Owners of small private pools want a clean floor without a hose, a mains cable in the water or an hour with a hand vacuum. They need a cordless pool cleaning robot that is set in the water, crosses the floor by itself, turns away from walls and collects leaves and grit. The owner gets it back from the pool's edge, by hand or with a pole hook of 8 mm rod and 25 mm throat. Emptying it takes no tools. It must not run out of the water.

We make pool-care components on our own lines and build our own tooling. Special pieces are welcome if they save assembly time or bought-in drives. The robot competes on price with simple manual vacuums, so cost weighs more than a perfect cleaning pattern.

| Need | Target or limit |
|---|---|
| Volume | 60,000 a year |
| Pool | floor to 40 m², chlorinated water to 35 °C |
| Depth and sealing | 3 m, IP68 |
| Running time | 90 min a charge |
| Water filtered | at least 2,500 L/h |
| Finest grain held | 0.3 mm |
| Debris room | at least 3 L |
| Size in use, without retrieval gear | 500 x 450 x 320 mm |
| Dry mass | 4 kg at most |
| Lifted out full of water | 125 N |
| Draining after lifting | within 20 s |
| Hand loads | 60 N on any catch, 30 N on the switch |
| Moving pump parts | out of reach of a 12 mm test finger |
| Factory cost | €45 at most |

## Design

**What the water and the owner do to it**

Three cases size the robot. At 3 m, 0.03 MPa presses on everything dry. At the surface, 3.5 kg of robot and about 9 L of trapped water hang on the line: 12.5 kg x 9.81 = 123 N, hence 125 N. On the floor the forces are tiny, a newton or two, so friction decides whether anything moves.

**One pump sweeps and pushes**

Geared wheels would grip better, but they add motors, gearing and shaft seals to a pump that is needed anyway. The €45 aim speaks against them. Instead the filtered water leaves through a nozzle and pushes the robot.

The nozzle is 35 x 12.5 mm, less two 1.5 mm guides: 400 mm². At 0.78 L/s (2,800 L/h) the jet runs at 1.95 m/s and pushes with 0.78 x 1.95 = 1.5 N. I estimate 0.18 m/s of travel.

A 34 mm impeller asks an estimated 0.042 N m at 2,600 rpm. A brushed 540-size motor, rated 0.045 N m and 0.085 N m peak, drives it directly. It draws 2.3 A x 7.4 V = 17 W. Two 2.6 Ah cells hold 19 Wh, only 1.1 h, so the pack has four: 38.5 Wh, or 2.3 h when new.

**Turning round without a second motor**

A second pump facing the other way would double motor and seal. I put motor, pack and pump in one turret and let the jet turn it. The nozzle is skewed 16°, so the jet passes the turret's axis at 78.5 x sin 16° = 22 mm and gives 32 N mm.

A barely buoyant HDPE vane controls the turn. While the robot travels, drag lays the vane back and its toe rests against a stop on the deck with 32/111 = 0.3 N. At a wall the vane floats upright, the toe clears the stop, and the turret swings half a turn to the opposite stop. The contact lies 1 mm under the vane's axis, so this force hardly lifts the vane.

**A swivel that 32 N mm can turn**

A bearing as wide as the 140 mm collar would fail. With 3 kPa of suction behind a dirty filter it is pulled down with 46 N, and at a friction of 0.2 that costs 650 N mm. The neck is therefore 36 mm across, in an acetal slip ring with thrust faces at about 21 mm radius. The jet's side load costs 1.5 x 18 x 0.2 = 5.4 N mm. Suction less the turret's 1.7 N of lift leaves 2.5 N, which costs 10.5 N mm. The sum is half of what the jet gives.

**Keeping 3 m of water out**

No cable or seal crosses the swivel. The only moving seal is a spring-loaded lip seal on the 3.175 mm shaft. A magnetic coupling has no lip to wear, but costs more.

The shell and base are ABS, generally 2.5 mm thick. A 3 mm silicone cord is squeezed 0.8 mm sideways between them, so the eight screws don't have to keep it compressed. A magnet in the switch works a reed contact through the closed wall.

The motor loses about 5.6 W. A zinc cradle spreads this over the wet floor, with an estimated rise of 22 K.

**Sinking, rolling and changing lanes**

The turret floats, so the tray carries 200 x 50 x 10 mm of steel: 0.79 kg. Stainless would survive in the wet but costs more. Zinc-plated mild steel lies in a dry pocket under a welded cover. About 5 N then rests on the wheels.

The front wheels stand in forks 182 mm apart. The narrow tail has no room for forks, so the rear pair shares a pivoting carrier. A 3 N spring brakes one rear wheel, which skews the carrier on one run and squares it on the next. A pin limits the skew to 6, 12 or 18°. At 18° the 276 mm wheelbase turns on about 0.85 m, so successive runs don't retrace one lane.

**Dirt in, water out**

Two mouths of 104 x 12 mm have lips 5 mm over the floor. Their edges pass 0.78 L/s through 2 x 232 x 5 mm², at 0.34 m/s. Silicone flaps shut the mouths when the flow stops. Four squeegees lead dirt inward. They end 2 mm above the floor, since the jet can't spare the force to drag them.

A filter cover with 250 micron polyester gauze closes the tray. When clogged, its 740 cm² dome is pulled up with about 220 N at 3 kPa, so ribs and four posts pass that to the deck. Seven drain slots give about 1,500 mm² under a steep gauze roof.

**Lifting 125 N through the turret**

The cord leaves on the turret's axis, so half turns don't wind it round the tower. Its knot bears under a ribbed eyelet in the top cap. The load runs through cap, shell, base and pump plate to a locking plate under the deck, held by three screws. Two sprung latches carry the tray: 88 N of water and 14 N of tray make 51 N each. Both release by hand, even while the full tray hangs over someone's feet: 60 N on a lever gives 60 x 12 = 720 N mm, and the spring and the friction under 51 N resist with only about 470 N mm. Before release, each hook must get a lip that locks behind the ledge while any weight hangs on it, be it only the drained tray's 14 N, and holds against 60 N on the lever. The lip needs play, so that it unlocks once the robot stands. How much is still to be worked out, because under water the turret's lift could raise the deck through that play and unclamp the filter's rim. The cord's float has a ring for the pole hook.

**Making 60,000 a year**

This volume pays for moulds. ABS serves the hull and turret, because it is stiff and takes screws and welds. Acetal serves the sliding pieces, PP the wheels, with TPE tyres moulded on. Walls get about 1° of draft. The shell comes off one deep core without slides; the tray needs a slide at each fork. The vane pin, water probes and charge pins are cold-headed, the axle turned, flaps die-cut. Motor, pack, shaft seal, O-rings, screws, clips and connectors are bought.

**Leads, assembly and emptying**

All leads stay in the turret. Each has a loop of slack in the cradle's well, so the plugs go on before the board is screwed into the shell. Three different headers prevent swaps. Two probes let the motor run only under water, and a thermistor stops charging above 45 °C.

The cradle and motor go on the base, then the seal, pack and shell, then impeller and pump plate. The finished turret drops into the deck and is locked from below. The deck snaps onto the loaded tray. To empty the robot, the owner presses both levers and lifts the deck; the filter then lifts out.

**Check against the brief**

- Volume: the processes suit 60,000 a year.
- Size: met, 437 mm of 500 with brush, 405 mm of 450 over the latches, 285 mm of 320 high.
- Mass: met by estimate, 3.5 kg of 4 kg.
- Debris room: met. The tray below the filter rim gives 718 cm² x 5.25 cm less 0.6 L of fittings, 3.2 L against 3 L, and the dome adds more.
- Emptying without tools: met, two levers release the deck.
- Grain size: met by the filter's 0.25 mm mesh, under 0.3 mm; the fit of its clamped rim, with the play that the hooks' lips need, is to be tested.
- Test finger: met, openings of 10.1 mm at the inlet and at most 11.0 mm at the nozzle.
- Pole hook: the 8 mm rod has 11 mm between ring and spool, and the 25 mm throat takes the ring's 15 mm bar; catching the ring is to be tested.
- Running time: met by calculation, 2.3 h with a new pack against 1.5 h.
- Flow: 2,800 L/h calculated through the pump, 300 over the need; the deck's small air vents let in some of it unfiltered. With a dirty filter, at 3 kPa, they pass about 0.6 x 2.45 m/s x 68 mm² = 0.1 L/s, or 360 L/h. That leaves at most 2,440 L/h filtered, so the need is then missed. The vents need valves that shut under suction, then to be tested.
- Turning at walls, picking up leaves and grit, floor of 40 m², 35 °C water, and 3 m with IP68: to be tested.
- Draining: estimated 12 s, to be tested.
- 125 N lift: to be tested, first at the eyelet, estimated at 14 MPa, and at the float's cord cleat.
- Hand loads on a hanging robot: missed, since 60 N on a lever opens its latch. The hooks' lips have to be worked out, then tested with the tray full and drained.
- Other hand loads of 60 and 30 N, the latch springs in chlorinated water, the sealed pack in a flooded turret and with a venting cell, and the dry-running lockout: to be tested.
- Cost: not costed; parts, tooling and assembly have to be added up against €45 before release. One motor, passive reversal, snap joints and plain steel ballast serve it.

Some weak spots stay open. The motor's rated torque is only 7% above what the impeller asks, and just 1.5 W of its 11 W leaves as jet. That torque is an estimate: if it measures above the rating, the motor must grow. A slope of about 17° would use up the whole thrust, so the buyer has to say how steep the floors are. The squeegees leave a 2 mm gap. The lip seal wears, at a rate still to be measured, and a leak could short the lithium pack, which stays live when switched off. Its cell ends and protection board are therefore sealed under the sleeve in soft, neutral-curing silicone, which has to let the cells vent. The turret has no relief valve for their gas yet, and needs one. The leads' plugs stay bare, behind the protection board's cut-off. The drag spring is 304 stainless, less resistant to chlorine than the 316 pins, and must change to 316 if it corrodes in trials. A broken latch spring can leave its hook open and let the full tray drop, so both latch springs are of 316 wire. It is weaker than 301, at about 1,500 MPa: with 45° of preload, a pressed lever would stress it to 72% of that, over the usual 70%. The springs are wound for 36° and reach 61%, which leaves 144 N mm, or 12 N at the lever. Each latch still needs a second spring that shuts the hook if one breaks. The model doesn't have the hooks' locking lips yet, nor the play they need. I count no downforce from the finned ramps behind the nozzle until it is measured.

design.py (build123d, millimetres) builds the pieces and their assembly, and ends with product, the parts list, where each made piece names the folder of its shop programs. Its other words: bodies: what moves as one, the first standing still; joins: how the copies of a body hold; joints: a tree, each at 0 in the pose drawn; after: joints that move first; holds_by: the pair that keeps a setting, or hand, or load; stops: copies that meet at the end of a range; rolls: how it runs on the floor; springs: their two ends; cables: drawn only; order: each copy with the way it comes from, and how far; show: about six seconds of the product at work; comes_out: pulls right out; along: threaded on before the wire is fixed; beside: lies by the product; limbs: a latch, tab or flap that bends as part of its piece; carries: the load of its use; yearly: how many are made in a year; spec: the ratings, loads, sizes and flows of such a product; drives: what moves each axis. Part 1 of 3:

FILE: design.py
"""Cordless jet-driven pool floor cleaner: tray, deck, and a sealed pump turret that turns itself round at each wall."""

import math
from functools import cache

from build123d import *


WALL = 2.5
DRAFT = 1
FINE_DRAFT = 0.6  # ribs, fins and bores
PLAY = 0.25  # between mouldings
SCREW_HOLE, PILOT, BOSS_D, SCREW_LENGTH = 3.2, 2.4, 6.5, 9.5  # ST2.9 thread-forming screws
BIG_PILOT = 2.9  # ST3.5

# Plan of the hull; corners of the right half are (x, y, radius), from the brush end to the tail
SEAM = 74
HALF_WIDTH, NOSE_Y, TAIL_Y = 196, -161, 199
PLAN = [(91, NOSE_Y, 40), (HALF_WIDTH, -81, 24), (HALF_WIDTH, 39, 28), (130, 121, 1000), (61, TAIL_Y, 20)]
LATCH_Y, LATCH_WIDTH, NOTCH_X = -20, 70, 188
NOTCH_HALF = LATCH_WIDTH / 2 + 0.6
NOTCH = [(HALF_WIDTH, LATCH_Y - NOTCH_HALF, 0), (NOTCH_X, LATCH_Y - NOTCH_HALF, 0), (NOTCH_X, LATCH_Y + NOTCH_HALF, 0), (HALF_WIDTH, LATCH_Y + NOTCH_HALF, 0)]
RIM = PLAN[:2] + NOTCH + PLAN[2:]

# Deck
CROWN_Z, CROWN_RX, CROWN_RY = 139.5, 640, 490
FACETS_Z = 141
FACETS = [(92, -134, 30), (176, -70, 9), (176, 30, 9), (108, 57, 70), (49, 187, 12)]
COLLAR_Z, COLLAR_R = 143.5, 70
BORE_R, BORE_Z, COLLAR_RIBS = 20.5, 131, 8
LIP_Z, LIP_INSET = 71, (3, 5.5)
VENTS, VENT_D = [(132, -76), (132, 36), (52, 184)], 3
COLLAR_VENT_R, COLLAR_VENT_D = 73, 2
GRIP = [(135, 109, 115, 44, 78), (112, 132, 136, 37, 64), (70, 134, 138, 32, 44)]  # z, x in the middle, x and half width at the corners, half width at the mouth
SHELF = [(100, 121, 0), (150, 112, 0), (168, 104, 12), (177, 96, 0), (179, 103, 2), (200, 74, 0)]  # it rises to a cheek on each side of the latch
POCKET_X, POCKET_Z = 148, 79
CHANNEL, CHANNEL_HALF = [(-74, 132), (-158, 95)], 53

# Jet ramps, drawn at the tail; the other is turned half round
RAMP_Y, RAMP_Z, RAMP_SLOPE = 94, 121, 0.118
RAMP_ROOT, RAMP_LIP = 116, 196.5
RAMP_HALF = 49.5, 40.5
BOW = [(158, 77), (162, 95), (170.5, 110), (182, 121), (199.5, 132)]
PROW_FLOOR = {0: (169, 105), 180: (170, 87)}  # y and z of the hollow's end, at the tail and at the brush end
FIN = [(116.5, 122, 0), (194.5, 131.5, 0), (171, 181, 28), (127, 179, 5), (123, 131, 12)]
FIN_PITCH, FIN_ROOT = 37, 3.9
RAMP_SCREWS, RAMP_POST_Z = [(-19, 140), (19, 140)], 116
PROW_DRAIN_Y, PROW_DRAIN_D = 154.3, 2.5

# Latches
PIVOT_X, PIVOT_Z, PIVOT_D, LATCH_SWING = 181, 84, 3, 16
LATCH_OUT = 202.5
LATCH_FACE = [(191.2, 29, 0), (197.3, 47, 12), (199, 62, 40), (198, 77, 6), (180, 99.8, 2)]
LATCH_BACK = [(180, 95, 0), (195, 76, 0), (196, 62, 0), (194.4, 47.6, 10), (189.6, 33, 0), (189.8, 29, 0)]
LATCH_EAR, EAR_WIDTH = [(178, 96, 0), (184, 94, 0), (180, 103.5, 1.5), (169.6, 99, 1.2), (169, 96, 0)], 3.3
LEDGE = (NOTCH_X - 0.3, 59), (NOTCH_X - 6.5, 58.15)
HOOK_PLAY, HOOK_Z, HOOK_RAMPS = 0.35, 56.2, (3, 20)  # number and pitch
LEVER_X, LEVER_Z = 169, 95.2
BEARER_PITCH, BEARER_WIDTH, BEARER_XS, BEARER_SCREW_X, SPRING_ROOM = 56, 7, (171, 185), 175, 13.4
SPRING_WIRE, SPRING_R, SPRING_PITCH, SPRING_TURNS, SPRING_PRELOAD = 1.4, 3.2, 1.5, 7, 36  # 144 N mm: 2.6 N at the tail, 12 N at the lever
SPRING_LEGS = (6, 11), (145, 14)  # heading and length of the leg on the deck and of that under the lever

# Tray and wheels
FLOOR_Z, TRAY_LEAN = 14, 6
BELLY = [(90, -118, 0), (131, -87, 0), (169, -72, 0), (159, -35, 0), (159, 30, 0), (47, 164, 0)]
WHEEL_R, WHEEL_RIM, WHEEL_WIDTH, HUB_WIDTH, AXLE_D = 24, 18.5, 20, 24, 8
PIN_TIP_D, BARB_FLATS = 6, 3.6
FRONT_X, FRONT_Y = 91, -136
WELL_HALF, CHEEK, ARCH_Z = 12.8, 3.4, 42
WEB_R, WEB_Z, WEB_Y = 14, (36, 54), -155.5  # the blend from each fork into the nose
FORK = [(-134, 9, 22), (-107, 17, 0), (-107, 40, 6), (-122, 59, 6), (-144, 59, 0), (-158, 46, 7), (-157, 9, 17)]
WELL = [(-109, 0, 0), (-110, 39, 5), (-123, 56, 5), (-143, 56, 3), (-154.5, 44.7, 1), (-155, ARCH_Z, 0), (-170, ARCH_Z, 0), (-170, 0, 0)]
LUG_HALF, LUG_Y, LUG_Z, LUG_TOP, LUG_SLOT_X = 25, -169, 56, 70, 11.5
REAR_X, REAR_Y, REAR_WELL, ROOF_Z = 24, 140, (104, 78), 57
KINGPIN_D, KINGPIN_TOP, THRUST, TILLER_WIDTH = 8, 68, (11, 0.4), 6
STEERING = [(6, 24), (12, 33), (18, 42)]  # skew and radius of the pin's holes 1, 2 and 3
STEERING_PIN_D, STEERING_BORE, STEERING_BOSS_Z = 6, 6.2, 64
PIN_RING_Z, PIN_GROOVE = -2.6, (3.1, 2.6)  # for an O-ring 3 x 2
DRAG_WIRE, DRAG_D, DRAG_COILS, DRAG_FREE, DRAG_FITTED = 0.7, 11, 3, 10.5, 5.25  # the spring that brakes the right rear wheel
CLIP_XS = -(REAR_X + HUB_WIDTH / 2 + PLAY), REAR_X + HUB_WIDTH / 2 + DRAG_FITTED
AXLE_HALF, AXLE_SHOULDER, CLIP_GROOVE = 42, (CLIP_XS[1] - CLIP_XS[0]) / 2, (6, 0.75)  # groove for an E-clip DIN 6799 6
AXLE_KNURL = 18  # its length, centred so that the axle goes in either way round
MOUTH, MOUTH_LIP_Z, MOUTH_Z = (104, 12), 5, 34  # the water passes under the lips at 0.34 m/s
MOUTHS, DRAIN_Y = [(-56, 0), (48, 180)], -102  # y and turn
DRAIN_SLOTS, DRAIN_WIDTH, DRAIN_MID_Y, DRAIN_FIN = 7, 18, DRAIN_Y + 2, 2  # the full hull empties in about 12 s
TENT, TENT_HEM = [(16, -2, 0), (16, 0, 0), (11, 0, 0), (2.5, 26, 2)], 13.5  # half of the fins that hold the drain's gauze above the dirt
FLAP, FLAP_Y, FLAP_ROOT, BAR_THICK = (116, 33, 1), 7, 13, 2.5
FLAP_SCREWS, BAR_COLLAR, FLAP_HOLE = [(x, 19) for x in (-46, 0, 46)], (5, 0.85), 5.2
# The sealed turret displaces 1.1 L and weighs 0.93 kg; a steel bar, welded into a dry pocket, sinks the robot and keeps it upright
WEIGHT, WEIGHT_Y, WEIGHT_PLAY, WEIGHT_HEADROOM, WEIGHT_WALL = (200, 50, 10), -4, 0.35, 0.5, 2
SQUEEGEE_GAP = 2  # over the floor: the jet is too weak to drag a blade that touches
SQUEEGEE_SIDE = [(0.5, SQUEEGEE_GAP - FLOOR_Z), (0.6, -5), (1.6, -4), (1.6, -3), (1.75, -3), (1.6, -1.8), (1.75, -1.8), (1.6, -0.4), (1.3, 0)]  # a barbed foot
SQUEEGEE = [*SQUEEGEE_SIDE, *((-y, z) for y, z in reversed(SQUEEGEE_SIDE))]
SQUEEGEE_LENGTH, SQUEEGEE_AT, SQUEEGEE_ANGLE = 52, (82, 61), 17  # they lead the dirt to the mouths

# Filter cover
FILTER_WALL, MESH_THICK, CAGE_Z = 2, 0.3, 98
FILTER_Z = LIP_Z - FILTER_WALL
CAGE = [(72, -140, 40), (143, -86, 40), (143, 58, 40), (46, 172, 40)]
SPOKES, SPOKE_WIDTH, SPOKE_RIB, CAGE_RING_R = 16, 5, (1.6, 5), 59.5

# Turret
PLATE_Z, BAND_Z, BASE_Z = 145.5, 154, 163
PUMP_FLOOR, PUMP_ROOF = PLATE_Z + WALL, BASE_Z - WALL
FLANGE_R, RIM_Z = 72, 169.5
FLANGE = [(FLANGE_R - 0.1, 169, 2), (69, 173, 3), (40, 184, 0)]
HOOD = [(44, 48, 0), (24, 83, 4)]
CHIN = [(0, -78.5, 60), (23, -74.5, 5), (36, -57, 0)]
TOWER_MID_Y = -8
# z, y of the nose, the nose's corner, half width amidships, the side's rear crease, the rear face's corner
TOWER = [(168, -70.3, (22.2, -66.2), 69, (53, 34), (19.2, 78.6)),
         (176, -69.7, (21.6, -65.7), 59, (49, 33.2), (18.8, 77.2)),
         (185, -69, (21, -65.1), 50.5, (46.3, 32.5), (18.4, 75.2)),
         (197, -67.8, (20, -64.3), 44.5, (44.3, 32.2), (17.8, 72)),
         (212, -66, (18.5, -63), 40, (41.6, 32), (17.5, 68)),
         (231, -63.2, (16.2, -61), 35, (37.5, 32), (17, 63)),
         (250, -60.2, (13.8, -58.5), 30, (33.2, 32.3), (16.5, 57)),
         (270, -57, (11.2, -55.7), 25, (28.7, 32.8), (16, 50.5))]
FOOT = (180, -69.4, (21.3, -65.4), 52.5, (46.8, 32.7), (18, 75.4))  # the sealed wall runs down from this section
SHOULDER = [(-64, 239), (-23, 258), (56, 264)]
CREST_Z, CREST_TOP, CREST_LEAN = 232, 274, 5
CREST_NOSE = [(-62, 238), (-54.5, 262)]
CREST = [(12, -61.5, 6), (25, -15, 150), (28, 39, 6), (0, 46, 60)]
CROWN = [(-58, 260.5), (-28, 270.5), (4, CREST_TOP)]
SCOOP_AT, SCOOP_R, SCOOP_Z = (137, 1), 110, 232  # round, with no overhang at its brow
SHELL_SCREWS = [(42, -50.5), (59.3, -28), (59.3, 28), (41, 51.5)]  # the middle two vent through the flange
PRY_ANGLES, PRY_NOTCH, CHIN_NOTCH_X = (-32, 32, 148, 212), (5, 1.2), 13
# The cord is squeezed sideways, between the base's spigot and the shell's gland, so that no screw has to hold it shut
GASKET_D, GASKET_SQUEEZE, GLAND_INSET, GLAND_Z, SPIGOT_Z = 3, 0.8, 2, (164.5, 169), 172
SPIGOT_INSET = GLAND_INSET + GASKET_D - GASKET_SQUEEZE
RIB_THICK, RIB_YS = 2, (19.5, 39.5)  # they carry 3 m of water on the turret's floor
CAP = [(13, -31, 4), (21, -5, 100), (24, 33, 3)]
CAP_TOP, CAP_WALL, CAP_BITE = [(-33, 273.5), (-4, 281), (36, 283)], 2.5, (50, 23)
CAP_SCREWS = [(9.7, -21, 274), (18.3, 27.5, 277)]  # x, y, seat
DIAL_Y, DIAL_R, DIAL_Z, DIAL_SWING, MAGNET_R = 21, 14.5, (274.4, 278.4), 80, 10.3
DIAL_LEVER, DIAL_STOP_D, DIAL_STOP_R = 3, 3.2, 20.3
LED_Y, LED_SEAT, CORD_D = -10, 274.4, 2.5
KNOT, KNOT_Z, EYELET_D = (6.8, 4.4), 271.5, 9.2
PORT_Y, PORT, PORT_Z, PORT_PITCH = -43, (14, 8), 258, 7.4
GUTTER = 4.4
PORT_PAD, STRAP_WIDTH, STRAP_PEG_Y = [(8, -51, 2), (13.5, -36, 2)], 5, -20
PROBE_AT, PROBE_Z, PROBE_RIM = (11.5, 47), 267, [(26.2, 35), (27.7, 36), (16.2, 52.3), (14.7, 51.3)]
CONTACT_D, CONTACT_LENGTH, CONTACT_HEAD = 3, 11, (5.4, 1.2)
CONTACT_GRIP, CONTACT_GLAND, CHARGE_TIP = 8.5, (4.5, 1.3), 5  # the gland takes an O-ring 3 x 1

# Pump, motor, pack and board
NOZZLE_Y, NOZZLE_WIDTH, NOZZLE_SKEW, GUIDE_THICK = 78.5, 35, 16, 1.5  # the skew leads the jet past the turret's axis
SPIRAL, TONGUE_Y = [(-28, -26, 23), (22, -24, 20), (21, 20, 12)], 20
IMPELLER_R, IMPELLER_Z, BLADES, EYE_D = 17, (149, 159.5), 6, 24
PLATE_SCREWS = [(43, -36), (46, 30)]
NECK_R, NECK_BORE, END_PLAY, THRUST_R = 18, 14.8, 0.3, 22.5  # a small swivel has little friction, and gives the suction little area to pull on
NECK_Z, LOCK_SCREW_R, LOCK_SCREWS = BORE_Z - END_PLAY - 1, 14.9, 3
MOTOR_D, MOTOR_LENGTH, MOTOR_Z, MOTOR_PILOT, MOTOR_PCD = 35.8, 50, 174.5, 13, 25  # 540-size can
SHAFT_D, SHAFT_FLAT, SHAFT_END, SHAFT_GROOVE = 3.175, 1.1, 147, (2.3, 0.65)  # groove for an E-clip DIN 6799 2.3
SEAL_D, SEAL_HEIGHT = 10, 4
CRADLE_SCREWS, CRADLE_END, CRADLE_TOP, CRADLE_FILLET = [(41, -8), (20, -48)], 16.5, 190, 0.7
LEAD_WELL, LEAD_WELL_Y, SLEEVE_Z = (26, 44), -32, 188
PACK, PACK_Y, PACK_Z, PAD_THICK = (37.6, 68), 39.5, 165, 3  # four 18650 cells
BOARD, BOARD_Y, BOARD_Z, BOARD_THICK = (35, 54), 11, 258.5, 1.6
BOARD_SCREWS, BOARD_HOLE, BOARD_RADIUS = [(-13, -11), (13, -11), (0, 33)], 2.4, 2
# Three different headers, so that no plug fits another's place: x, y, pins; pitch, hole, end, depth and height of JST VH and XH
VH, XH = (3.96, 1.7, 2.45, 8.5, 9.4), (2.5, 1, 2.45, 5.8, 7)
HEADERS = {"pack": (-8, 23, 3, VH), "motor": (8, 23, 2, VH), "signal": (-7, -2, 4, XH)}

# Vane and stops
VANE_Z, VANE_LAID, VANE_SWING, VANE_THICK = 152.5, 30, 60, 3.5
VANE_HUB, VANE_HUB_D, VANE_COLLAR_D = (79.5, 105), 14, 20
BLADE = [(83.5, 0, 0), (VANE_HUB[1], 0, 0), (VANE_HUB[1], 6.2, 0), (115, 6.2, 0), (114.5, 111, 52), (48.5, 111, 11), (50.5, 51, 8), (73.5, 43, 6), (73.5, 13, 0), (83.5, 13, 0)]
TOE = [(4.5, -7.1, 0), (7.1, -7.1, 0), (8.8, 4.8, 0), (4.4, 3.6, 0)]  # it meets the post just under the vane's axis, so the turret's torque hardly lifts the vane
DOG_HALF, DOG_R = 42.5, (4.4, 8)
VANE_PIN_D, VANE_PIN_HEAD, VANE_PIN, VANE_PLAY = 5, (8, 2), (68, 102.5), 0.8  # the end play with the pin pressed to the bottom of its hole
STOP_X, STOP_BLOCK, STOP_Z, STOP_TOP, STOP_THICK = 107, (10, 18), (122.5, 131.8), VANE_Z - 1, 4.2

# Brush and float
CLIP_HALF, CLIP_TOP, CLIP_RIDGE, CLIP_END = 27, 73, 57, 51
HEAD_AT, HEAD_ANGLE = (-178.5, 27), 42
HEAD_HALF, HEAD_NECK, HEAD_SHOULDER, HEAD_LENGTH, HEAD_THICK = 62, 37, 9.5, 25, 6
ARM_THICK, ARM_BEAD, TONGUE = 2.8, (1.5, 0.5), (68, 11)
PRONG, PRONG_Y, PRONG_END, CLIP_BARB = (15.4, 2), -165.3, 52, 1.4
TUFTS, TUFT_PITCH, TUFT_D, TUFT_DEPTH, BRISTLE_Y = 22, 5.4, 3.6, 11, -238
FLOAT_AT, FLOAT_TURN = (211, 123), 24
FLOAT_R, FLOAT_BAR, FLOAT_THICK = 33, 15, 7  # from the middle to a side
SPOOL_Z, SPOOL_D, COIL_D, COVER_D = (20, 40), 18, 38, 46
CLEAT_ANGLE, SNAP_R, SNAP_DEPTH = 60, 6.3, 8
BALL_R, BALL_Z = 20.5, 62


def slope(degrees):
    return math.tan(math.radians(degrees))


def polar(radius, degrees):
    return radius * math.cos(math.radians(degrees)), radius * math.sin(math.radians(degrees))


def both(half):
    """The right half's corners, and their mirror images on the way back."""
    return [*half, *((-x, *rest) for x, *rest in reversed(half) if x)]


def outline(corners, inset=0, z=0, plane=Plane.XY):
    """A face with these corners (x, y, radius), counted anticlockwise, moved in by inset."""
    points, arcs = [Vector(x, y) for x, y, *_ in corners], []
    for k, (here, (_, _, radius)) in enumerate(zip(points, corners)):
        come, go = (here - points[k - 1]).normalized(), (points[(k + 1) % len(points)] - here).normalized()
        turn = math.atan2(come.cross(go).Z, come.dot(go))
        inward = Vector(-come.Y - go.Y, come.X + go.X).normalized()
        here += inward * (inset / math.cos(turn / 2)) + Vector(0, 0, z)
        radius = max(radius - math.copysign(1, turn) * inset, 0.5) if radius else 0
        reach, bulge = radius * abs(math.tan(turn / 2)), math.copysign(radius / math.cos(turn / 2) - radius, turn)
        arcs.append((here - come * reach, here + inward * bulge, here + go * reach))
    edges = []
    for arc, following in zip(arcs, arcs[1:] + arcs[:1]):
        if (arc[0] - arc[2]).length > 1e-6:
            edges.append(Edge.make_three_point_arc(*arc))
        edges.append(Edge.make_line(arc[2], following[0]))
    return plane.from_local_coords(Face(Wire(edges)))


def sharp(points):
    return [(x, y, 0) for x, y in points]


def oblong(width, length, radius=0, x=0, y=0):
    return [(x + i * width / 2, y + j * length / 2, radius) for i, j in ((1, -1), (1, 1), (-1, 1), (-1, -1))]


class Pad(BasePartObject):
    """An outline at z0, drawn to z1 with draft: it narrows on the way."""

    def __init__(self, corners, z0, z1, draft=DRAFT, inset=0, plane=Plane.XY, mode=Mode.ADD):
        ends = [outline(corners, inset, z0, plane), outline(corners, inset + abs(z1 - z0) * slope(draft), z1, plane)]
        solid = Solid.make_loft([f.outer_wire() for f in ends], True) if draft else Solid.extrude(ends[0], plane.z_dir * (z1 - z0))
        super().__init__(solid, mode=mode)


class Boss(BasePartObject):
    """A round boss or hole of diameter d at z0, which narrows toward z1."""

    def __init__(self, d, z0, z1, draft=DRAFT, plane=Plane.XY, mode=Mode.ADD):
        start, height = Plane(plane.origin + plane.z_dir * z0, plane.x_dir, plane.z_dir * (z1 - z0)), abs(z1 - z0)
        solid = Solid.make_cone(d / 2, d / 2 - height * slope(draft), height, start) if draft else Solid.make_cylinder(d / 2, height, start)
        super().__init__(solid, mode=mode)


class Turned(BasePartObject):
    """A profile of corners (r, z) or (r, z, radius), revolved about the plane's z."""

    def __init__(self, profile, plane=Plane.XY, mode=Mode.ADD):
        face = outline([(*p, 0)[:3] for p in profile], plane=Plane.XZ)
        super().__init__(plane.from_local_coords(Solid.revolve(face, 360, Axis.Z)), mode=mode)


ALONG_X = Plane.YZ  # sketches in y, z
ALONG_Y = Plane.XZ  # sketches in x, z; their normal is -y


def under_arc(points, drop=0, then=(), floor=140):
    """All that lies under an arc through three points (y, z), and the straight run after it."""
    arc, run = [(y, z - drop) for y, z in points], [(y, z - drop) for y, z in then]
    with BuildPart() as body:
        with BuildSketch(ALONG_X):
            with BuildLine():
                ThreePointArc(*arc)
                Polyline(arc[2], *run, (120, (run or arc)[-1][1]), (120, floor), (-120, floor), (-120, arc[0][1]), arc[0])
            make_face()
        extrude(amount=100, both=True)
    return body.part


def ramp_z(y):
    return RAMP_Z + (y - RAMP_Y) * RAMP_SLOPE


def ramp_half(y):
    return RAMP_HALF[0] + (RAMP_HALF[1] - RAMP_HALF[0]) * (y - RAMP_Y) / (RAMP_LIP - RAMP_Y)


def ramp_plan(root, end=RAMP_LIP, radius=6):
    return both([(ramp_half(root), root, 0), (ramp_half(end), end, radius)])


def ramp_slab(low, high):
    """The side view of what lies between two heights over the ramp's face."""
    return sharp([(80, ramp_z(80) + low), (210, ramp_z(210) + low), (210, ramp_z(210) + high), (80, ramp_z(80) + high)])


def sector(radii, start, end):
    """The sketch of a part of a ring, between two angles."""
    with BuildSketch() as part:
        with BuildLine():
            arcs = [CenterArc((0, 0), radius, start, end - start) for radius in radii]
            Line(arcs[0] @ 0, arcs[1] @ 0)
            Line(arcs[0] @ 1, arcs[1] @ 1)
        make_face()
    return part.sketch


# ---------------------------------------------------------------- outer bodies; with a wall, the room inside them

def grip_recess(wall):
    """The finger recess at the right latch: a sloping shelf with a pocket in it."""
    with BuildPart() as recess:
        loft([outline([(215, LATCH_Y - mouth, 0), (215, LATCH_Y + mouth, 0), (x, LATCH_Y + half, 8), (middle - 3, LATCH_Y, 120), (x, LATCH_Y - half, 8)], -1.2 * wall, z)
              for z, middle, x, half, mouth in GRIP], ruled=True)
        Pad([(100, 40, 0), (SHELF[-1][0], 40, 0), *reversed(SHELF)], -120, 120, 0, wall, ALONG_Y, Mode.SUBTRACT)
        with Locations((0, LATCH_Y)):
            pocket = [(215, -NOTCH_HALF, 0), (215, NOTCH_HALF, 0), (POCKET_X + 5, NOTCH_HALF, 12), (POCKET_X, 0, 100), (POCKET_X + 5, -NOTCH_HALF, 12)]
            Pad(pocket, POCKET_Z - wall, 125, -DRAFT, -wall)
            Pad(oblong(40, 2 * NOTCH_HALF - 0.1, x=NOTCH_X + 20), SEAM - 1, POCKET_Z + 1, 0, -wall)
    return recess.part


def prow():
    """The pedestal of a jet ramp, which overhangs like a ship's bow."""
    with BuildPart() as body:
        loft([outline(ramp_plan(RAMP_Y, y, 8), 0.4 - (RAMP_Z + 10 - z) * slope(2), z) for y, z in [(y - (RAMP_Z + 10 - z) * slope(2), z) for y, z in BOW]])
        Pad(ramp_slab(0, 30), -60, 60, 0, plane=ALONG_X, mode=Mode.SUBTRACT)
        Pad(oblong(120, 20, y=RAMP_LIP + 9), 100, 140, 0, mode=Mode.SUBTRACT)
    return body.part


def prow_room(end, floor, wall=0):
    """The pedestal's hollow under the ramp; with a wall, the room that it takes from the deck's inside."""
    with BuildPart() as room:
        if wall:
            Pad(ramp_plan(RAMP_ROOT + 1.5, end), RAMP_Z + 10, SEAM + 2, FINE_DRAFT, 0.2)
        else:
            loft([outline(ramp_plan(RAMP_ROOT + 1.5, y - 0.3 - max(z - 95, 0) * 0.06, 8), 2.4 + (RAMP_Z + 10 - z) * slope(0.8), z) for y, z in BOW])
        below = [(RAMP_ROOT, 60), (210, 60), (210, floor - wall), (BOW[0][0] - 4, floor - wall), (RAMP_ROOT, RAMP_Z - 3 - 1.3 * wall)]
        Pad(sharp(below), -60, 60, 0, plane=ALONG_X, mode=Mode.SUBTRACT)
    return room.part


@cache
def deck_body(wall=0):
    """The deck's dome, cut off all round by leaning facets, with the two grips, the channel at the brush end and the collar."""
    with BuildPart() as body:
        loft([outline(both(PLAN), 1.08 * wall, SEAM), outline(both(FACETS), 1.25 * wall, FACETS_Z)], ruled=True)
        with BuildSketch(ALONG_X, mode=Mode.PRIVATE) as crown:
            with BuildLine():
                arc = CenterArc((0, CROWN_Z - CROWN_RY), CROWN_RY - wall, 62, 56)
                Polyline(arc @ 1, ((arc @ 1).X, 0), ((arc @ 0).X, 0), arc @ 0)
            make_face()
        spine = Axis((0, 0, CROWN_Z - CROWN_RX), (0, 1, 0))
        revolve(crown.sketch.rotate(spine, -25), spine, 50, mode=Mode.INTERSECT)
        if not wall:
            fillet(body.faces().sort_by(SortBy.AREA)[-2:].sort_by(Axis.Z)[-1].edges(), 2.5)
        recess = grip_recess(wall)
        add([recess, recess.mirror(Plane.YZ)], mode=Mode.SUBTRACT)
        (y0, z0), (y1, z1) = CHANNEL
        floor = Plane((0, y0, z0), (1, 0, 0), (0, z1 - z0, y0 - y1))
        Pad(oblong(2 * CHANNEL_HALF + 1.3 * wall, 130, y=-50), -wall, 40, -25, plane=floor, mode=Mode.SUBTRACT)
        Turned([(0, 120), (COLLAR_R + 13 - wall, 120), (COLLAR_R + 2 - wall, 137 - wall / 2, 8), (COLLAR_R - wall, COLLAR_Z - wall, 3 - wall), (0, COLLAR_Z - wall)])
    return body.part


@cache
def tray_body(wall=0):
    """The tray's bowl: steep walls at the rim, a belly that slopes in to the floor, and a stepped notch at each latch."""
    with BuildPart() as body:
        Pad(both(PLAN), SEAM, FLOOR_Z + wall, TRAY_LEAN, wall)
        Pad(both(BELLY), FLOOR_Z - 1, SEAM - 10, -45, 1 + 1.41 * wall, mode=Mode.INTERSECT)
        Pad(both(PLAN), SEAM, SEAM - 12, TRAY_LEAN, wall)
        with BuildPart(mode=Mode.PRIVATE) as notch:
            (x0, z0), (x1, z1) = LEDGE
            Pad(sharp([(210, 10), (210, SEAM + 1), (NOTCH_X, SEAM + 1), (x0, z0), (x1, z1), (x1 - 1, 10)]), -100, 100, 0, -wall, ALONG_Y)
            Pad(oblong(80, 2 * NOTCH_HALF, x=NOTCH_X, y=LATCH_Y), SEAM + 1, 10, -FINE_DRAFT, -wall, mode=Mode.INTERSECT)
        add([notch.part, notch.part.mirror(Plane.YZ)], mode=Mode.SUBTRACT)
    return body.part


def tower_section(z, nose, corner, half, crease, rear, wall=0):
    """The tower at one height: a round nose, two bowed sides, two flat quarters and a flat back."""
    corner, crease, rear = (corner[0] - 0.7 * wall, corner[1] + 0.85 * wall), (crease[0] - wall, crease[1] - 0.35 * wall), (rear[0] - 0.55 * wall, rear[1] - wall)
    with BuildSketch(Plane.XY.offset(z)) as section:
        with BuildLine():
            ThreePointArc((-corner[0], corner[1]), (0, nose + wall), corner)
            for side in (1, -1):
                ThreePointArc((side * corner[0], corner[1]), (side * (half - wall), TOWER_MID_Y), (side * crease[0], crease[1]))
            Polyline(crease, rear, (-rear[0], rear[1]), (-crease[0], crease[1]))
        make_face()
        fillet(section.vertices(), max(6 - wall, 1))
    return section.sketch.face()


def sealed_wall(inset, z0, z1, draft=DRAFT):
    """A drafted block on the outline of the wall that keeps the water out, moved in by inset at z0."""
    with BuildPart() as body:
        loft([tower_section(z, *FOOT[1:], inset + abs(z - z0) * slope(draft)) for z in (z0, z1)], ruled=True)
    return body.part


def footprint(inset, z0, z1, draft=DRAFT, chin=True):
    """The turret's plan: a disc with the nozzle's hood behind and a chin under the nose."""
    with BuildPart() as body:
        Boss(2 * (FLANGE_R - inset), z0, z1, draft)
        for lobe in (HOOD, CHIN) if chin else (HOOD,):
            Pad(both(lobe), z0, z1, draft, inset)
    return body.part


@cache
def tower_body(wall=0):
    """The tower, cut to its rising shoulder, with a finger scoop in each side and the narrower crest that carries the cap."""
    with BuildPart() as body:
        loft([tower_section(*row, wall) for row in TOWER])
        add(under_arc(SHOULDER, wall), mode=Mode.INTERSECT)
        with Locations(SCOOP_AT, (-SCOOP_AT[0], SCOOP_AT[1])):
            Turned([(0, SCOOP_Z - 30), (SCOOP_R - 26 + 1.3 * wall, SCOOP_Z - 30), (SCOOP_R - 1 + wall, SCOOP_Z + 3 - wall / 3, 20 + wall), (SCOOP_R + wall, 280), (0, 280)], mode=Mode.SUBTRACT)
        with BuildPart():
            Pad(both(CREST), CREST_Z, CREST_TOP + 2, CREST_LEAN, wall)
            add(under_arc(CROWN, wall), mode=Mode.INTERSECT)
            (y0, z0), (y1, z1) = CREST_NOSE
            Pad(oblong(60, 120), -wall, 20, 0, plane=Plane((0, y0, z0), (1, 0, 0), (0, z0 - z1, y1 - y0)), mode=Mode.SUBTRACT)
    return body.part


# ---------------------------------------------------------------- deck

def vents():
    """x, y and diameter of the holes that let the air out of the deck."""
    return [*((x, y, VENT_D) for x, y in both(VENTS)), *((*polar(COLLAR_VENT_R, (k + 0.5) * 360 / COLLAR_RIBS), COLLAR_VENT_D) for k in range(COLLAR_RIBS))]


def bearer_screws():
    return [(i * BEARER_SCREW_X, LATCH_Y + i * j * BEARER_PITCH / 2) for i in (1, -1) for j in (1, -1)]


def make_deck():
    with BuildPart() as deck:
        add(deck_body())
        with PolarLocations(0, 2):
            add(prow())
        with BuildPart(mode=Mode.SUBTRACT):
            add(deck_body(WALL))
            Pad(oblong(80, 30, 6, y=NOSE_Y + LIP_INSET[1] + 15.5), SEAM, 100)
            with BuildPart():
                Pad(sharp([(-97, 100), (-97, ramp_z(97) - WALL), (2.7 - RAMP_ROOT, ramp_z(RAMP_ROOT) - 2.8), (2.6 - RAMP_ROOT, ramp_z(RAMP_ROOT) - 2 * WALL),
                           (-128, ramp_z(RAMP_ROOT) - 2 * WALL), (-128, 100)]), -60, 60, 0, plane=ALONG_X)
                Pad(both([(ramp_half(134), -134, 0), (RAMP_HALF[0], -RAMP_Y, 0)]), 100, 130, DRAFT, 3, mode=Mode.INTERSECT)
            Pad(both(RIM), SEAM, COLLAR_Z + 1, DRAFT, LIP_INSET[1], mode=Mode.INTERSECT)
            for turn, floor in PROW_FLOOR.items():
                add(prow_room(*floor, WALL).rotate(Axis.Z, turn), mode=Mode.SUBTRACT)
            Pad(ramp_plan(RAMP_ROOT, 140, 0), ramp_z(RAMP_ROOT) - 2 * WALL, COLLAR_Z, -DRAFT, -2.2, mode=Mode.SUBTRACT)
            with PolarLocations(STOP_X, 2):
                Pad(oblong(*STOP_BLOCK, 1), STOP_Z[0] - WALL, COLLAR_Z, -DRAFT, -2.2, mode=Mode.SUBTRACT)

        # The lip drops into the tray and clamps the filter cover
        with BuildPart():
            Pad(both(RIM), SEAM, LIP_Z, TRAY_LEAN, LIP_INSET[0])
            Pad(both(RIM), SEAM, LIP_Z, -DRAFT, LIP_INSET[1], mode=Mode.SUBTRACT)

        # Swivel bore, braced to the collar
        Boss(2 * (BORE_R + WALL), COLLAR_Z - 1, BORE_Z)
        with PolarLocations((BORE_R + COLLAR_R) / 2, COLLAR_RIBS):
            Pad(oblong(COLLAR_R - BORE_R, 1.8), COLLAR_Z - 2, BORE_Z + 1, FINE_DRAFT)
        Boss(2 * BORE_R, COLLAR_Z, BORE_Z - 1, FINE_DRAFT, mode=Mode.SUBTRACT)
        Boss(2 * BORE_R + 0.8, COLLAR_Z, COLLAR_Z - 1, 45, mode=Mode.SUBTRACT)

        # Seats of the ramps, with two hollow screw posts each
        for turn, floor in PROW_FLOOR.items():
            with BuildPart(mode=Mode.PRIVATE) as seat:
                Pad(ramp_slab(-WALL, 20), -60, 60, 0, plane=ALONG_X)
                Pad(ramp_plan(RAMP_ROOT, RAMP_LIP + 8, 0), 115, 150, -DRAFT, -PLAY, mode=Mode.INTERSECT)
                add(prow_room(*floor))
                with Locations(*RAMP_SCREWS):
                    Boss(10.5, RAMP_POST_Z, 80, -DRAFT, mode=Mode.SUBTRACT)
            add(seat.part.rotate(Axis.Z, turn), mode=Mode.SUBTRACT)
            with Locations(Rot(0, 0, turn)), Locations(*RAMP_SCREWS):
                Boss(6.6, RAMP_POST_Z - WALL, 80, -DRAFT, mode=Mode.SUBTRACT)
                Boss(SCREW_HOLE, RAMP_POST_Z + 1, RAMP_POST_Z - 4, 0, mode=Mode.SUBTRACT)
        with GridLocations(0, 2 * PROW_DRAIN_Y, 1, 2):  # the hollows under the ramps flood and drain here
            Boss(PROW_DRAIN_D, 80, RAMP_Z, 0, mode=Mode.SUBTRACT)

        # Wells for the stops
        with PolarLocations(STOP_X, 2):
            Pad(oblong(*STOP_BLOCK, 1), STOP_Z[0], COLLAR_Z, -DRAFT, -0.1, mode=Mode.SUBTRACT)
            Boss(SCREW_HOLE, STOP_Z[0] + 1, STOP_Z[0] - 4, 0, mode=Mode.SUBTRACT)

        # Fences and a screw hole for each latch bearer; two ribs keep each spring in the middle
        with Locations((0, LATCH_Y)), PolarLocations(PIVOT_X, 2), GridLocations(0, SPRING_ROOM + 1.5, 1, 2):
            Pad(oblong(8, 1.5), POCKET_Z - 1, PIVOT_Z - PIVOT_D / 2 - 0.1, FINE_DRAFT)
        with Locations((0, LATCH_Y)), PolarLocations(sum(BEARER_XS) / 2, 2), GridLocations(BEARER_XS[1] - BEARER_XS[0] + 2, BEARER_PITCH, 2, 2):
            Pad(oblong(1.8, BEARER_WIDTH - 0.6), POCKET_Z - 1, POCKET_Z + 1.5)
        with Locations(*bearer_screws()):
            Boss(SCREW_HOLE, POCKET_Z + 1, POCKET_Z - 4, 0, mode=Mode.SUBTRACT)

        for x, y, d in vents():
            with Locations((x, y)):
                Boss(d, 85, COLLAR_Z, 0, mode=Mode.SUBTRACT)
    return deck.part


def make_ramp():
    with BuildPart() as ramp:
        with BuildPart(mode=Mode.PRIVATE) as fin:
            Pad(FIN, -3, 3, 0, plane=ALONG_X)
            Pad(oblong(FIN_ROOT, 120, y=150), RAMP_Z, 190, mode=Mode.INTERSECT)
            fillet([edge for edge in fin.edges() if abs(edge.center().X) > 0.5 and edge.center().Z > ramp_z(edge.center().Y)], 0.7)
        with GridLocations(FIN_PITCH, 0, 3, 1):
            add(fin.part)
        with BuildPart():
            Pad(ramp_slab(-WALL, 0), -60, 60, 0, plane=ALONG_X)
            Pad(ramp_plan(RAMP_ROOT), RAMP_Z - 3, 140, 0, mode=Mode.INTERSECT)
        with Locations(*RAMP_SCREWS):
            Boss(BOSS_D, ramp_z(RAMP_SCREWS[0][1]) - 1.2, RAMP_POST_Z)
            Boss(PILOT, RAMP_POST_Z, RAMP_POST_Z + 8.3, FINE_DRAFT, mode=Mode.SUBTRACT)
    return ramp.part


def make_stop():
    """The post that the vane's toe runs against, on a hollow block that sits in the deck."""
    low, high = STOP_Z
    with BuildPart() as stop:
        Pad(oblong(*STOP_BLOCK, 1), low, high, -DRAFT, 0.1)
        Pad(oblong(*STOP_BLOCK, 2), low, high - 1.8, DRAFT, 1.4, mode=Mode.SUBTRACT)
        Boss(5.8, high - 1, low)
        Pad(oblong(8, 1.2), high - 1, low + 1, 0)
        Boss(PILOT, low, high - 1.2, FINE_DRAFT, mode=Mode.SUBTRACT)
        with BuildPart():
            Pad([(-4, high - 1, 0), (9.5, high - 1, 0), (9.1, STOP_TOP, 1.5), (2.9, STOP_TOP, 1.5), (2.5, high + 2.5, 5), (-4, high, 0)], -10, 10, 0, plane=ALONG_Y)
            Pad(oblong(40, STOP_THICK), high - 1, STOP_TOP + 1, mode=Mode.INTERSECT)
    return stop.part


def make_slip_ring():
    inner, outer = NECK_R + 0.15, BORE_R - 0.2
    with BuildPart() as ring:
        Turned([(inner, BORE_Z + 3), (outer - 0.7, BORE_Z + 3), (outer - 0.1, BORE_Z + 3.6), (outer, COLLAR_Z), (THRUST_R, COLLAR_Z), (THRUST_R, PLATE_Z),
                (inner + 0.75, PLATE_Z), (inner + 0.15, PLATE_Z - 0.6)])
    return ring.part


def lock_screws():
    return [polar(LOCK_SCREW_R, 90 + k * 360 / LOCK_SCREWS) for k in range(LOCK_SCREWS)]


def make_locking_plate():
    """Screwed to the end of the pump plate's neck. Its rim runs under the deck's bore, and its grille keeps fingers from the impeller."""
    low, land = NECK_Z - WALL, BORE_Z - END_PLAY
    with BuildPart() as plate:
        Turned([(NECK_BORE + 1.8, low), (THRUST_R, low), (THRUST_R, land), (NECK_R + 0.4, land), (NECK_R, land - 0.4), (NECK_R, NECK_Z), (NECK_BORE + 0.3, NECK_Z)])
        with BuildSketch(Plane.XY.offset(low)):
            with PolarLocations(NECK_R / 2, 2 * LOCK_SCREWS, 90):
                Rectangle(NECK_R, 1.5)
            with Locations(*lock_screws()):
                Circle(3)
        extrude(amount=WALL)
        with Locations(*lock_screws()):
            Boss(SCREW_HOLE, low, NECK_Z, 0, mode=Mode.SUBTRACT)
    return plate.part


# ---------------------------------------------------------------- latches

def make_latch():
    """A rocker: pressing its ribbed lever into the recess swings the hook out from under the tray's ledge."""
    half = LATCH_WIDTH / 2
    (x0, z0), (x1, z1) = LEDGE
    hook_z = lambda x: z1 + (z0 - z1) * (x - x1) / (x0 - x1) - HOOK_PLAY
    ribs = [(x, z, 0) for k in range(3) for x, z in ((177.5 - 3 * k, 99.2 - 0.85 * k), (177.1 - 3 * k, 98.45 - 0.85 * k))]
    tip_x, ridge = x1 + 1.8, LATCH_FACE[-1][0]
    heel = PIVOT_X - LEVER_X
    heel_z = PIVOT_Z + (POCKET_Z - PIVOT_Z) / math.cos(math.radians(LATCH_SWING)) + heel * slope(LATCH_SWING)
    with BuildPart() as latch:
        Pad([*LATCH_FACE, *ribs, (LEVER_X, LEVER_Z + 1.5, 0), (LEVER_X, LEVER_Z, 0), *LATCH_BACK], -half, half, 0, plane=ALONG_Y)
        with BuildPart():  # an ear at each end of the lever
            Pad(LATCH_EAR, -half, half, 0, plane=ALONG_Y)
            for end in (LEVER_X - 1, NOTCH_X):
                Pad(oblong(LATCH_WIDTH - 2 * EAR_WIDTH, 40, y=LEVER_Z), ridge, end, -DRAFT, plane=ALONG_X, mode=Mode.SUBTRACT)
        with BuildPart():  # the hook
            Pad(sharp([(tip_x, HOOK_Z), (196.5, HOOK_Z - 0.3), (196.5, hook_z(196.5)), (tip_x, hook_z(tip_x))]), -half, half, 0, plane=ALONG_Y)
            Pad(oblong(58, 20, y=z1), 197, x1, plane=ALONG_X, mode=Mode.INTERSECT)

        # Ramps under the hook ride over the tray's rim, so that the deck snaps on
        with BuildPart(mode=Mode.PRIVATE) as ramp:
            Pad(sharp([LATCH_BACK[-2][:2], (195.5, 47), (196.5, HOOK_Z + 1), (tip_x, HOOK_Z + 1), (tip_x, HOOK_Z)]), -2, 2, 0, plane=ALONG_Y)
            Pad(oblong(2, 60, y=45), 197, x1, FINE_DRAFT, plane=ALONG_X, mode=Mode.INTERSECT)
        with GridLocations(0, HOOK_RAMPS[1], 1, HOOK_RAMPS[0]):
            add(ramp.part)

        # The window frame; its back is the stop against the deck
        Pad(oblong(58, 13, 3, y=69), 197, NOTCH_X, DRAFT, plane=ALONG_X)
        with BuildPart():
            Pad(oblong(62, 17, 5, y=69), 197, LATCH_OUT + 1, 12, plane=ALONG_X)
            with Locations((LATCH_OUT - 170, 0)):
                Boss(340, 40, 90, 0, mode=Mode.INTERSECT)
        with GridLocations(0, 28, 1, 2):
            Pad(oblong(25.5, 9.4, 2.5, y=69), LATCH_OUT + 1, NOTCH_X + 2, DRAFT, plane=ALONG_X, mode=Mode.SUBTRACT)
            Pad(sharp([(191, 29.5), (192.8, 29.5), (195.4, 39), (193.6, 39)]), -1.2, 1.2, 0, plane=ALONG_Y)

        # Two cheeks straddle each bearer, and the outer ones run down the back as ribs; their heels stop on the pocket's floor
        with BuildPart():
            Pad([(LEVER_X, heel_z, 0), (PIVOT_X - 5, heel_z - 0.3, 0), (PIVOT_X, POCKET_Z + 1.3, 0), (NOTCH_X + 1.6, POCKET_Z + 0.5, 2.5), (NOTCH_X + 1.6, 58, 0),
                 (195.5, 46, 0), (197, 62, 0), (196, 76, 0), (180, 96, 0), (LEVER_X + 1, LEVER_Z + 0.5, 0)], -half, half, 0, plane=ALONG_Y)
            for width, height, y, z in ((BEARER_PITCH - BEARER_WIDTH - 6.8, 100, 0, PIVOT_Z), (BEARER_PITCH, 50, 0, 50),
                                        *((BEARER_WIDTH + 0.2, 100, side * BEARER_PITCH / 2, PIVOT_Z) for side in (1, -1))):
                Pad(oblong(width, height, x=y, y=z), 198, LEVER_X - 1, -DRAFT, plane=ALONG_X, mode=Mode.SUBTRACT)
        with Locations((PIVOT_X, 0, PIVOT_Z)):
            Boss(PIVOT_D + PLAY, -half, half, 0, ALONG_Y, Mode.SUBTRACT)
    return latch.part


def make_latch_bearer():
    """A shut eye for the latch's pin, screwed to the deck from below."""
    (inner, outer), top = BEARER_XS, POCKET_Z + SCREW_LENGTH - 0.5
    with BuildPart() as bearer:
        Pad([(inner, POCKET_Z, 0), (outer, POCKET_Z, 0), (outer - 0.2, top, 3.5), (inner + 0.2, top, 1.5)], -BEARER_WIDTH, BEARER_WIDTH, 0, plane=ALONG_Y)
        Pad(oblong(30, BEARER_WIDTH, x=PIVOT_X), POCKET_Z, top, FINE_DRAFT, mode=Mode.INTERSECT)
        with Locations((BEARER_SCREW_X, 0)):
            Boss(PILOT, POCKET_Z, top, FINE_DRAFT, mode=Mode.SUBTRACT)
        with Locations((PIVOT_X, 0, PIVOT_Z)):
            Boss(PIVOT_D + 0.2, -BEARER_WIDTH, BEARER_WIDTH, 0, ALONG_Y, Mode.SUBTRACT)
    return bearer.part


def make_latch_pin():
    with BuildPart() as pin:
        Boss(PIVOT_D, 0, LATCH_WIDTH, 0)
    return pin.part


def spring_path():
    """The latch spring's centre line, about z: a leg, the coils and the other leg."""
    (come, first), (go, second) = SPRING_LEGS
    turns = SPRING_TURNS + (go - come) / 360
    coil = Edge.make_helix(SPRING_PITCH, SPRING_PITCH * turns, SPRING_R, center=(0, 0, -SPRING_PITCH * turns / 2)).rotate(Axis.Z, come - 90)
    return [Edge.make_line(coil @ 0 - Vector(polar(first, come)), coil @ 0), coil, Edge.make_line(coil @ 1, coil @ 1 + Vector(polar(second, go)))]


def make_latch_spring():
    first, coil, second = spring_path()
    with BuildPart() as spring:
        with BuildSketch(Plane(coil @ 0, z_dir=coil % 0)):
            Circle(SPRING_WIRE / 2)
        sweep(path=coil, is_frenet=True)
        for root, tip in ((coil @ 0, first @ 0), (coil @ 1, second @ 1)):
            add(Solid.extrude(spring.faces().filter_by(GeomType.PLANE).sort_by_distance(root)[0], tip - root))
    return spring.part


# ---------------------------------------------------------------- tray

def steering_hole(skew, radius):
    """Where the pin stands that stops the tiller at this skew."""
    x, y = polar(radius, skew + math.degrees(math.asin((TILLER_WIDTH + STEERING_PIN_D) / 2 / radius)))
    return x, REAR_Y + y


def mouth_places():
    return [Pos(0, y) * Rot(0, 0, turn) for y, turn in MOUTHS]


def squeegee_places():
    middle = (MOUTHS[0][0] + MOUTHS[1][0]) / 2
    return [Pos(i * SQUEEGEE_AT[0], middle + j * SQUEEGEE_AT[1], FLOOR_Z) * Rot(0, 0, i * j * SQUEEGEE_ANGLE) for i in (1, -1) for j in (1, -1)]

def fork_block(profile, half, draft, inset=0, lean=0):
    """A side view (y, z) drawn across the right front wheel, with draft on both flanks; it shrinks outward by lean."""
    with BuildPart() as block:
        Pad(profile, FRONT_X - 20, FRONT_X + 20, lean, inset, ALONG_X)
        Pad(oblong(2 * half, 120, x=FRONT_X, y=FRONT_Y), 0, SEAM, draft, mode=Mode.INTERSECT)
    return block.part


def pin_hole():
    """The stepped hole through the right fork."""
    with BuildPart() as hole:
        with Locations((FRONT_X, FRONT_Y, WHEEL_R)):
            Boss(AXLE_D + 0.45, 20, 0, FINE_DRAFT, ALONG_X)
            Boss(PIN_TIP_D + 0.6, 0, -WELL_HALF - CHEEK - 0.8, FINE_DRAFT, ALONG_X)
    return hole.part


def make_tray():
    floor = FLOOR_Z + WALL
    with BuildPart(mode=Mode.PRIVATE) as fork:
        add(fork_block(FORK, WELL_HALF + CHEEK - 0.3, -FINE_DRAFT, -0.5, DRAFT))
        with Locations((FRONT_X + WELL_HALF + CHEEK - 1, FRONT_Y, WHEEL_R)):
            Boss(20, 0, 3, 8, ALONG_X)
            Boss(16, 4, 1.1, 8, ALONG_X, Mode.SUBTRACT)
    with BuildPart(mode=Mode.PRIVATE) as web:
        cheek, (low, high) = FRONT_X - WELL_HALF - CHEEK + 0.3, WEB_Z
        Pad([(cheek, low, 0), (cheek + 0.6, low, 0), (cheek + 0.6, high + 2, 0), (cheek - 20, high + 2, 0), (cheek - 20, high + 0.4, 0), (cheek - 1.5, high, WEB_R)], 140, 170, 0, plane=ALONG_Y)
        Pad(both(PLAN), SEAM, low, TRAY_LEAN, mode=Mode.INTERSECT)
        Pad(oblong(200, 20, y=WEB_Y - 10), low, SEAM, -FINE_DRAFT, mode=Mode.INTERSECT)
    fender, well = fork_block(WELL, WELL_HALF + WALL, FINE_DRAFT, -WALL), fork_block(WELL, WELL_HALF, FINE_DRAFT)
    rear_well = oblong(*REAR_WELL, 10, y=REAR_Y + 2)
    with BuildPart() as tray:
        add(tray_body())
        add([fork.part, fork.part.mirror(Plane.YZ), web.part, web.part.mirror(Plane.YZ)])
        Pad(oblong(2 * LUG_HALF, 2 * (NOSE_Y - LUG_Y) + 4, 1.5, y=NOSE_Y + 2), LUG_TOP, LUG_Z)
        Pad(oblong(2 * LUG_HALF, 4, y=NOSE_Y + 2), SEAM, LUG_TOP, 0)
        with BuildPart(mode=Mode.SUBTRACT):
            add(tray_body(WALL))
            add([fender, fender.mirror(Plane.YZ)], mode=Mode.SUBTRACT)
            Pad(rear_well, FLOOR_Z, ROOF_Z + WALL, DRAFT, -WALL, mode=Mode.SUBTRACT)

        # Ribs that carry the filter cover
        with BuildPart():
            corners = [Vector(x, y) for x, y, _ in both(PLAN)]
            for start, end in zip(corners, corners[1:] + corners[:1]):
                if abs(start.X - end.X) > 1:
                    with Locations(*[Location(start + (end - start) * share, math.degrees(math.atan2((end - start).Y, (end - start).X))) for share in (0.3, 0.7)]):
                        Pad(oblong(1.3, 22), FILTER_Z, 35, -FINE_DRAFT)
            add(tray_body(WALL / 2), mode=Mode.INTERSECT)

        add([well, well.mirror(Plane.YZ)], mode=Mode.SUBTRACT)
        add([pin_hole(), pin_hole().mirror(Plane.YZ)], mode=Mode.SUBTRACT)
        with Locations((0, NOSE_Y - 2.85)), GridLocations(2 * LUG_SLOT_X, 0, 2, 1):
            Pad(oblong(19, 5.3, 0.6), LUG_TOP, LUG_Z - 1, -DRAFT, mode=Mode.SUBTRACT)
            Pad(oblong(20.2, 5.8, 1.2, y=-0.35), LUG_TOP, LUG_TOP - 1.2, 31, mode=Mode.SUBTRACT)

        # Steering well with the kingpin's bush, the fixed stop and three pin holes
        Pad(rear_well, FLOOR_Z, ROOF_Z, mode=Mode.SUBTRACT)
        Pad(oblong(8, 2.4, x=36, y=REAR_Y - TILLER_WIDTH / 2 - 1.2), ROOF_Z, ROOF_Z - 3, 0)
        with Locations((0, REAR_Y)):
            Boss(KINGPIN_D + 5, ROOF_Z + 1, KINGPIN_TOP)
            Boss(KINGPIN_D + 0.5, ROOF_Z, KINGPIN_TOP, FINE_DRAFT, mode=Mode.SUBTRACT)
        with Locations(*[steering_hole(*hole) for hole in STEERING]):
            Boss(STEERING_BORE + 3.6, ROOF_Z + 1, STEERING_BOSS_Z)
            Boss(STEERING_BORE, ROOF_Z, STEERING_BOSS_Z, 0, mode=Mode.SUBTRACT)
            Boss(STEERING_BORE + 1.1, STEERING_BOSS_Z, STEERING_BOSS_Z - 1.5, 22, mode=Mode.SUBTRACT)

        # Suction mouths: a lip toward the floor, a chimney with a seat, and a rib with three bosses for a flap
        with Locations(*mouth_places()):
            Pad(oblong(*MOUTH, 3), FLOOR_Z, MOUTH_LIP_Z, DRAFT, -2.2)
            Pad(oblong(*MOUTH, 3), floor - 1, MOUTH_Z, DRAFT, -2.2)
            Pad(oblong(2 * FLAP_SCREWS[-1][0], 1.5, y=FLAP_SCREWS[0][1]), MOUTH_Z, floor - 1, -FINE_DRAFT)
            with Locations(*FLAP_SCREWS):
                Boss(6, MOUTH_Z, floor - 1, -FINE_DRAFT)
                Boss(PILOT, MOUTH_Z, floor + 0.5, FINE_DRAFT, mode=Mode.SUBTRACT)
            Pad(oblong(*MOUTH, 3), MOUTH_LIP_Z, MOUTH_Z, FINE_DRAFT, mode=Mode.SUBTRACT)

        # Drain slots between fins; their flap lies under the floor
        pitch = MOUTH[0] / DRAIN_SLOTS
        with BuildPart(mode=Mode.PRIVATE) as fin:
            Pad(both(TENT), -DRAIN_FIN, DRAIN_FIN, 0, plane=ALONG_X)
            Pad(oblong(DRAIN_FIN, 40), 0, 30, FINE_DRAFT, mode=Mode.INTERSECT)
        with Locations((0, DRAIN_MID_Y, floor)):
            with GridLocations(pitch, 0, DRAIN_SLOTS + 1, 1):
                add(fin.part)
            with GridLocations(pitch, 0, DRAIN_SLOTS, 1):
                Pad(oblong(pitch - DRAIN_FIN - 0.6, DRAIN_WIDTH, 2), 0, -WALL, 0, mode=Mode.SUBTRACT)
        with Locations((0, DRAIN_Y)), Locations(*FLAP_SCREWS):
            Boss(6, floor - 1, floor + 6.5)
            Boss(PILOT, FLOOR_Z, floor + 4.8, FINE_DRAFT, mode=Mode.SUBTRACT)

        # The sinking weight's pocket, and grooves for the squeegees
        with BuildPart():
            Pad(oblong(*WEIGHT[:2], 0.1, y=WEIGHT_Y), floor + WEIGHT[2], floor, -FINE_DRAFT, -WEIGHT_PLAY - WEIGHT_WALL)
            Pad(oblong(*WEIGHT[:2], y=WEIGHT_Y), floor, floor + WEIGHT[2], -FINE_DRAFT, -WEIGHT_PLAY, mode=Mode.SUBTRACT)
        with Locations(*squeegee_places()), GridLocations(0, 4.5, 1, 2):
            Pad(oblong(SQUEEGEE_LENGTH, 1.7), 0.5, -4)
    return tray.part


def make_wheel():
    """A rim on a middle web with six spokes, about z."""
    half, hub = WHEEL_WIDTH / 2, HUB_WIDTH / 2
    side = [(WHEEL_RIM + 1, 1), (WHEEL_RIM, 1.1), (WHEEL_RIM - 0.1, half), (WHEEL_RIM - 1.8, half), (WHEEL_RIM - 2, 1.1), (6.7, 1.1), (6.5, hub), (AXLE_D / 2 + 0.7, hub), (AXLE_D / 2 + 0.3, hub - 0.5)]
    with BuildPart() as wheel:
        Turned([*side, (AXLE_D / 2 + 0.15, 0), *[(r, -z) for r, z in reversed(side)]])
        with PolarLocations(11.8, 6):
            for way in (1, -1):
                Pad(oblong(11.5, 1.5), 0, way * (half - 1), FINE_DRAFT)
    return wheel.part


def make_tyre():
    half = WHEEL_WIDTH / 2
    with BuildPart() as tyre:
        with BuildSketch(ALONG_Y):
            with BuildLine():
                ThreePointArc((WHEEL_RIM + 1, -half), (WHEEL_R, 0), (WHEEL_RIM + 1, half))
                side = [(WHEEL_RIM + 1, half), (WHEEL_RIM - 0.1, half), (WHEEL_RIM, 1.1), (WHEEL_RIM + 1, 1)]
                Polyline(*side, *[(r, -z) for r, z in reversed(side)])
            make_face()
        revolve(axis=Axis.Z)
    return tyre.part


def make_wheel_pin():
    """Along x: a round head, a cored journal, and a slit tip whose barbs spring out behind the fork's inner cheek."""
    radius, tip, length = AXLE_D / 2, PIN_TIP_D / 2, 2 * (WELL_HALF + CHEEK) + 2.3
    step = length - CHEEK - 1.2
    with BuildPart() as pin:
        Turned([(0, -length - 2.6), (tip - 0.4, -length - 2.5), (tip + 0.7, -length - 0.4), (tip + 0.7, -length - 0.05), (tip, -length), (tip, -step), (radius, 0.8 - step), (radius, 0),
                (9.6, 0.15), (9.6, 2.4, 1.8), (0, 3.6)], ALONG_X)
        for way in (1, -1):
            Pad(oblong(20, 1.8, 0.8, x=5 - length), 0, way * 6, -DRAFT, mode=Mode.SUBTRACT)
            Pad(oblong(length - 17.4, 1.8, 0.8, x=-(length - 17.4) / 2 - 0.4), 0, way * 6, -DRAFT, mode=Mode.SUBTRACT)
            Pad(oblong(6, 10, x=-length - 2), way * BARB_FLATS / 2, way * 6, -30, mode=Mode.SUBTRACT)  # with these flats the pinched barbs pass the hole
    return pin.part


def make_carrier():
    """The rear wheels' carrier. The drag of its braked right wheel skews it on the run to -y, and squares it on the run back."""
    plate, half = ROOF_Z - THRUST[1] - 3, REAR_X - HUB_WIDTH / 2 - PLAY
    with BuildPart() as carrier:
        Pad([(8, 16, 7.5), (10, plate + 1, 0), (-10, plate + 1, 0), (-8, 16, 7.5)], -20, 20, 0, plane=ALONG_X)
        Pad(oblong(2 * half + 0.6, 40), plate + 1, 10, FINE_DRAFT, mode=Mode.INTERSECT)
        with GridLocations(0, 22.4, 1, 2):
            Pad(oblong(2 * half - 6.6, 20), plate, 10, -FINE_DRAFT, mode=Mode.SUBTRACT)
        Pad(oblong(2 * half - 6.6, 10), WHEEL_R + 8, 10, -FINE_DRAFT, 0.1, mode=Mode.SUBTRACT)
        with BuildSketch(Plane.XY.offset(plate)):
            RectangleRounded(2 * half + 2, 21, 1)
            with Locations((23, 0)):
                Rectangle(46, TILLER_WIDTH)
        extrude(amount=3)
        Boss(THRUST[0], plate + 3, ROOF_Z, 0)
        Boss(KINGPIN_D, ROOF_Z, KINGPIN_TOP + 0.3, FINE_DRAFT)
        Boss(BIG_PILOT, KINGPIN_TOP + 1, plate + 2, FINE_DRAFT, mode=Mode.SUBTRACT)
        with Locations((0, 0, WHEEL_R)):
            Boss(AXLE_D - 0.08, -20, 20, 0, ALONG_X, Mode.SUBTRACT)
    return carrier.part


def make_rear_axle():
    """A knurl holds it in the carrier's right cheek against the drag spring's pull, so that the left wheel stays free."""
    radius, groove = AXLE_D / 2, AXLE_SHOULDER
    end = [(radius, groove), (CLIP_GROOVE[0] / 2, groove), (CLIP_GROOVE[0] / 2, groove + CLIP_GROOVE[1]), (radius, groove + CLIP_GROOVE[1]), (radius, AXLE_HALF - 0.5), (radius - 0.5, AXLE_HALF), (0, AXLE_HALF)]
    with BuildPart() as axle:
        Turned([*[(r, -z) for r, z in reversed(end)], *end])
    return axle.part


def make_drag_spring():
    return make_ring(DRAG_D - 2 * DRAG_WIRE, DRAG_D, DRAG_FITTED)


def make_steering_pin():
    radius, root, half = STEERING_PIN_D / 2, PIN_GROOVE[0] / 2, PIN_GROOVE[1] / 2
    with BuildPart() as pin:
        Turned([(0, -11), (radius - 0.5, -11), (radius, -10.3), (radius, PIN_RING_Z - half), (root, PIN_RING_Z - half), (root, PIN_RING_Z + half), (radius, PIN_RING_Z + half),
                (radius, 0), (4.5, 0), (4.5, 1.8), (0, 1.8)])
        Pad([(3, 1, 0), (7, 13, 3), (-7, 13, 3), (-3, 1, 0)], -1.1, 1.1, 0, plane=ALONG_Y)
        for way in (1, -1):
            Pad(oblong(1.7, 5, 0.7, y=-7.4), way, way * 4, -DRAFT, plane=ALONG_Y, mode=Mode.SUBTRACT)
    return pin.part


def make_flap():
    width, length, thick = FLAP
    with BuildPart() as flap:
        with BuildSketch():
            with Locations((0, FLAP_Y)):
                RectangleRounded(width, length, 3)
            with Locations(*FLAP_SCREWS):
                Circle(FLAP_HOLE / 2, mode=Mode.SUBTRACT)
        extrude(amount=thick)
    return flap.part


def make_flap_bar():
    """Its collars pass through the flap, so that the screws clamp plastic on plastic."""
    with BuildPart() as bar:
        Pad(oblong(FLAP[0], 8.5, 2, y=FLAP_SCREWS[0][1] + 0.5), 0, BAR_THICK, 3)
        with Locations(*FLAP_SCREWS):
            Boss(BAR_COLLAR[0], 0, -BAR_COLLAR[1], 0)
            Boss(SCREW_HOLE, -1, BAR_THICK, 0, mode=Mode.SUBTRACT)
    return bar.part


def make_drain_screen():
    """A steep roof of gauze over the drain's fins; the dirt slides off it."""
    half = (MOUTH[0] + DRAIN_FIN) / 2
    with BuildPart() as screen:
        Pad(both(TENT), -half, half, 0, -MESH_THICK, ALONG_X)
        Pad(both(TENT), -half, half, 0, plane=ALONG_X, mode=Mode.SUBTRACT)
        Pad(oblong(2 * half, 2 * TENT_HEM), 0, 30, 0, mode=Mode.INTERSECT)
    return screen.part


def make_weight():
    with BuildPart() as weight:
        Box(*WEIGHT, align=(Align.CENTER, Align.CENTER, Align.MIN))
    return weight.part
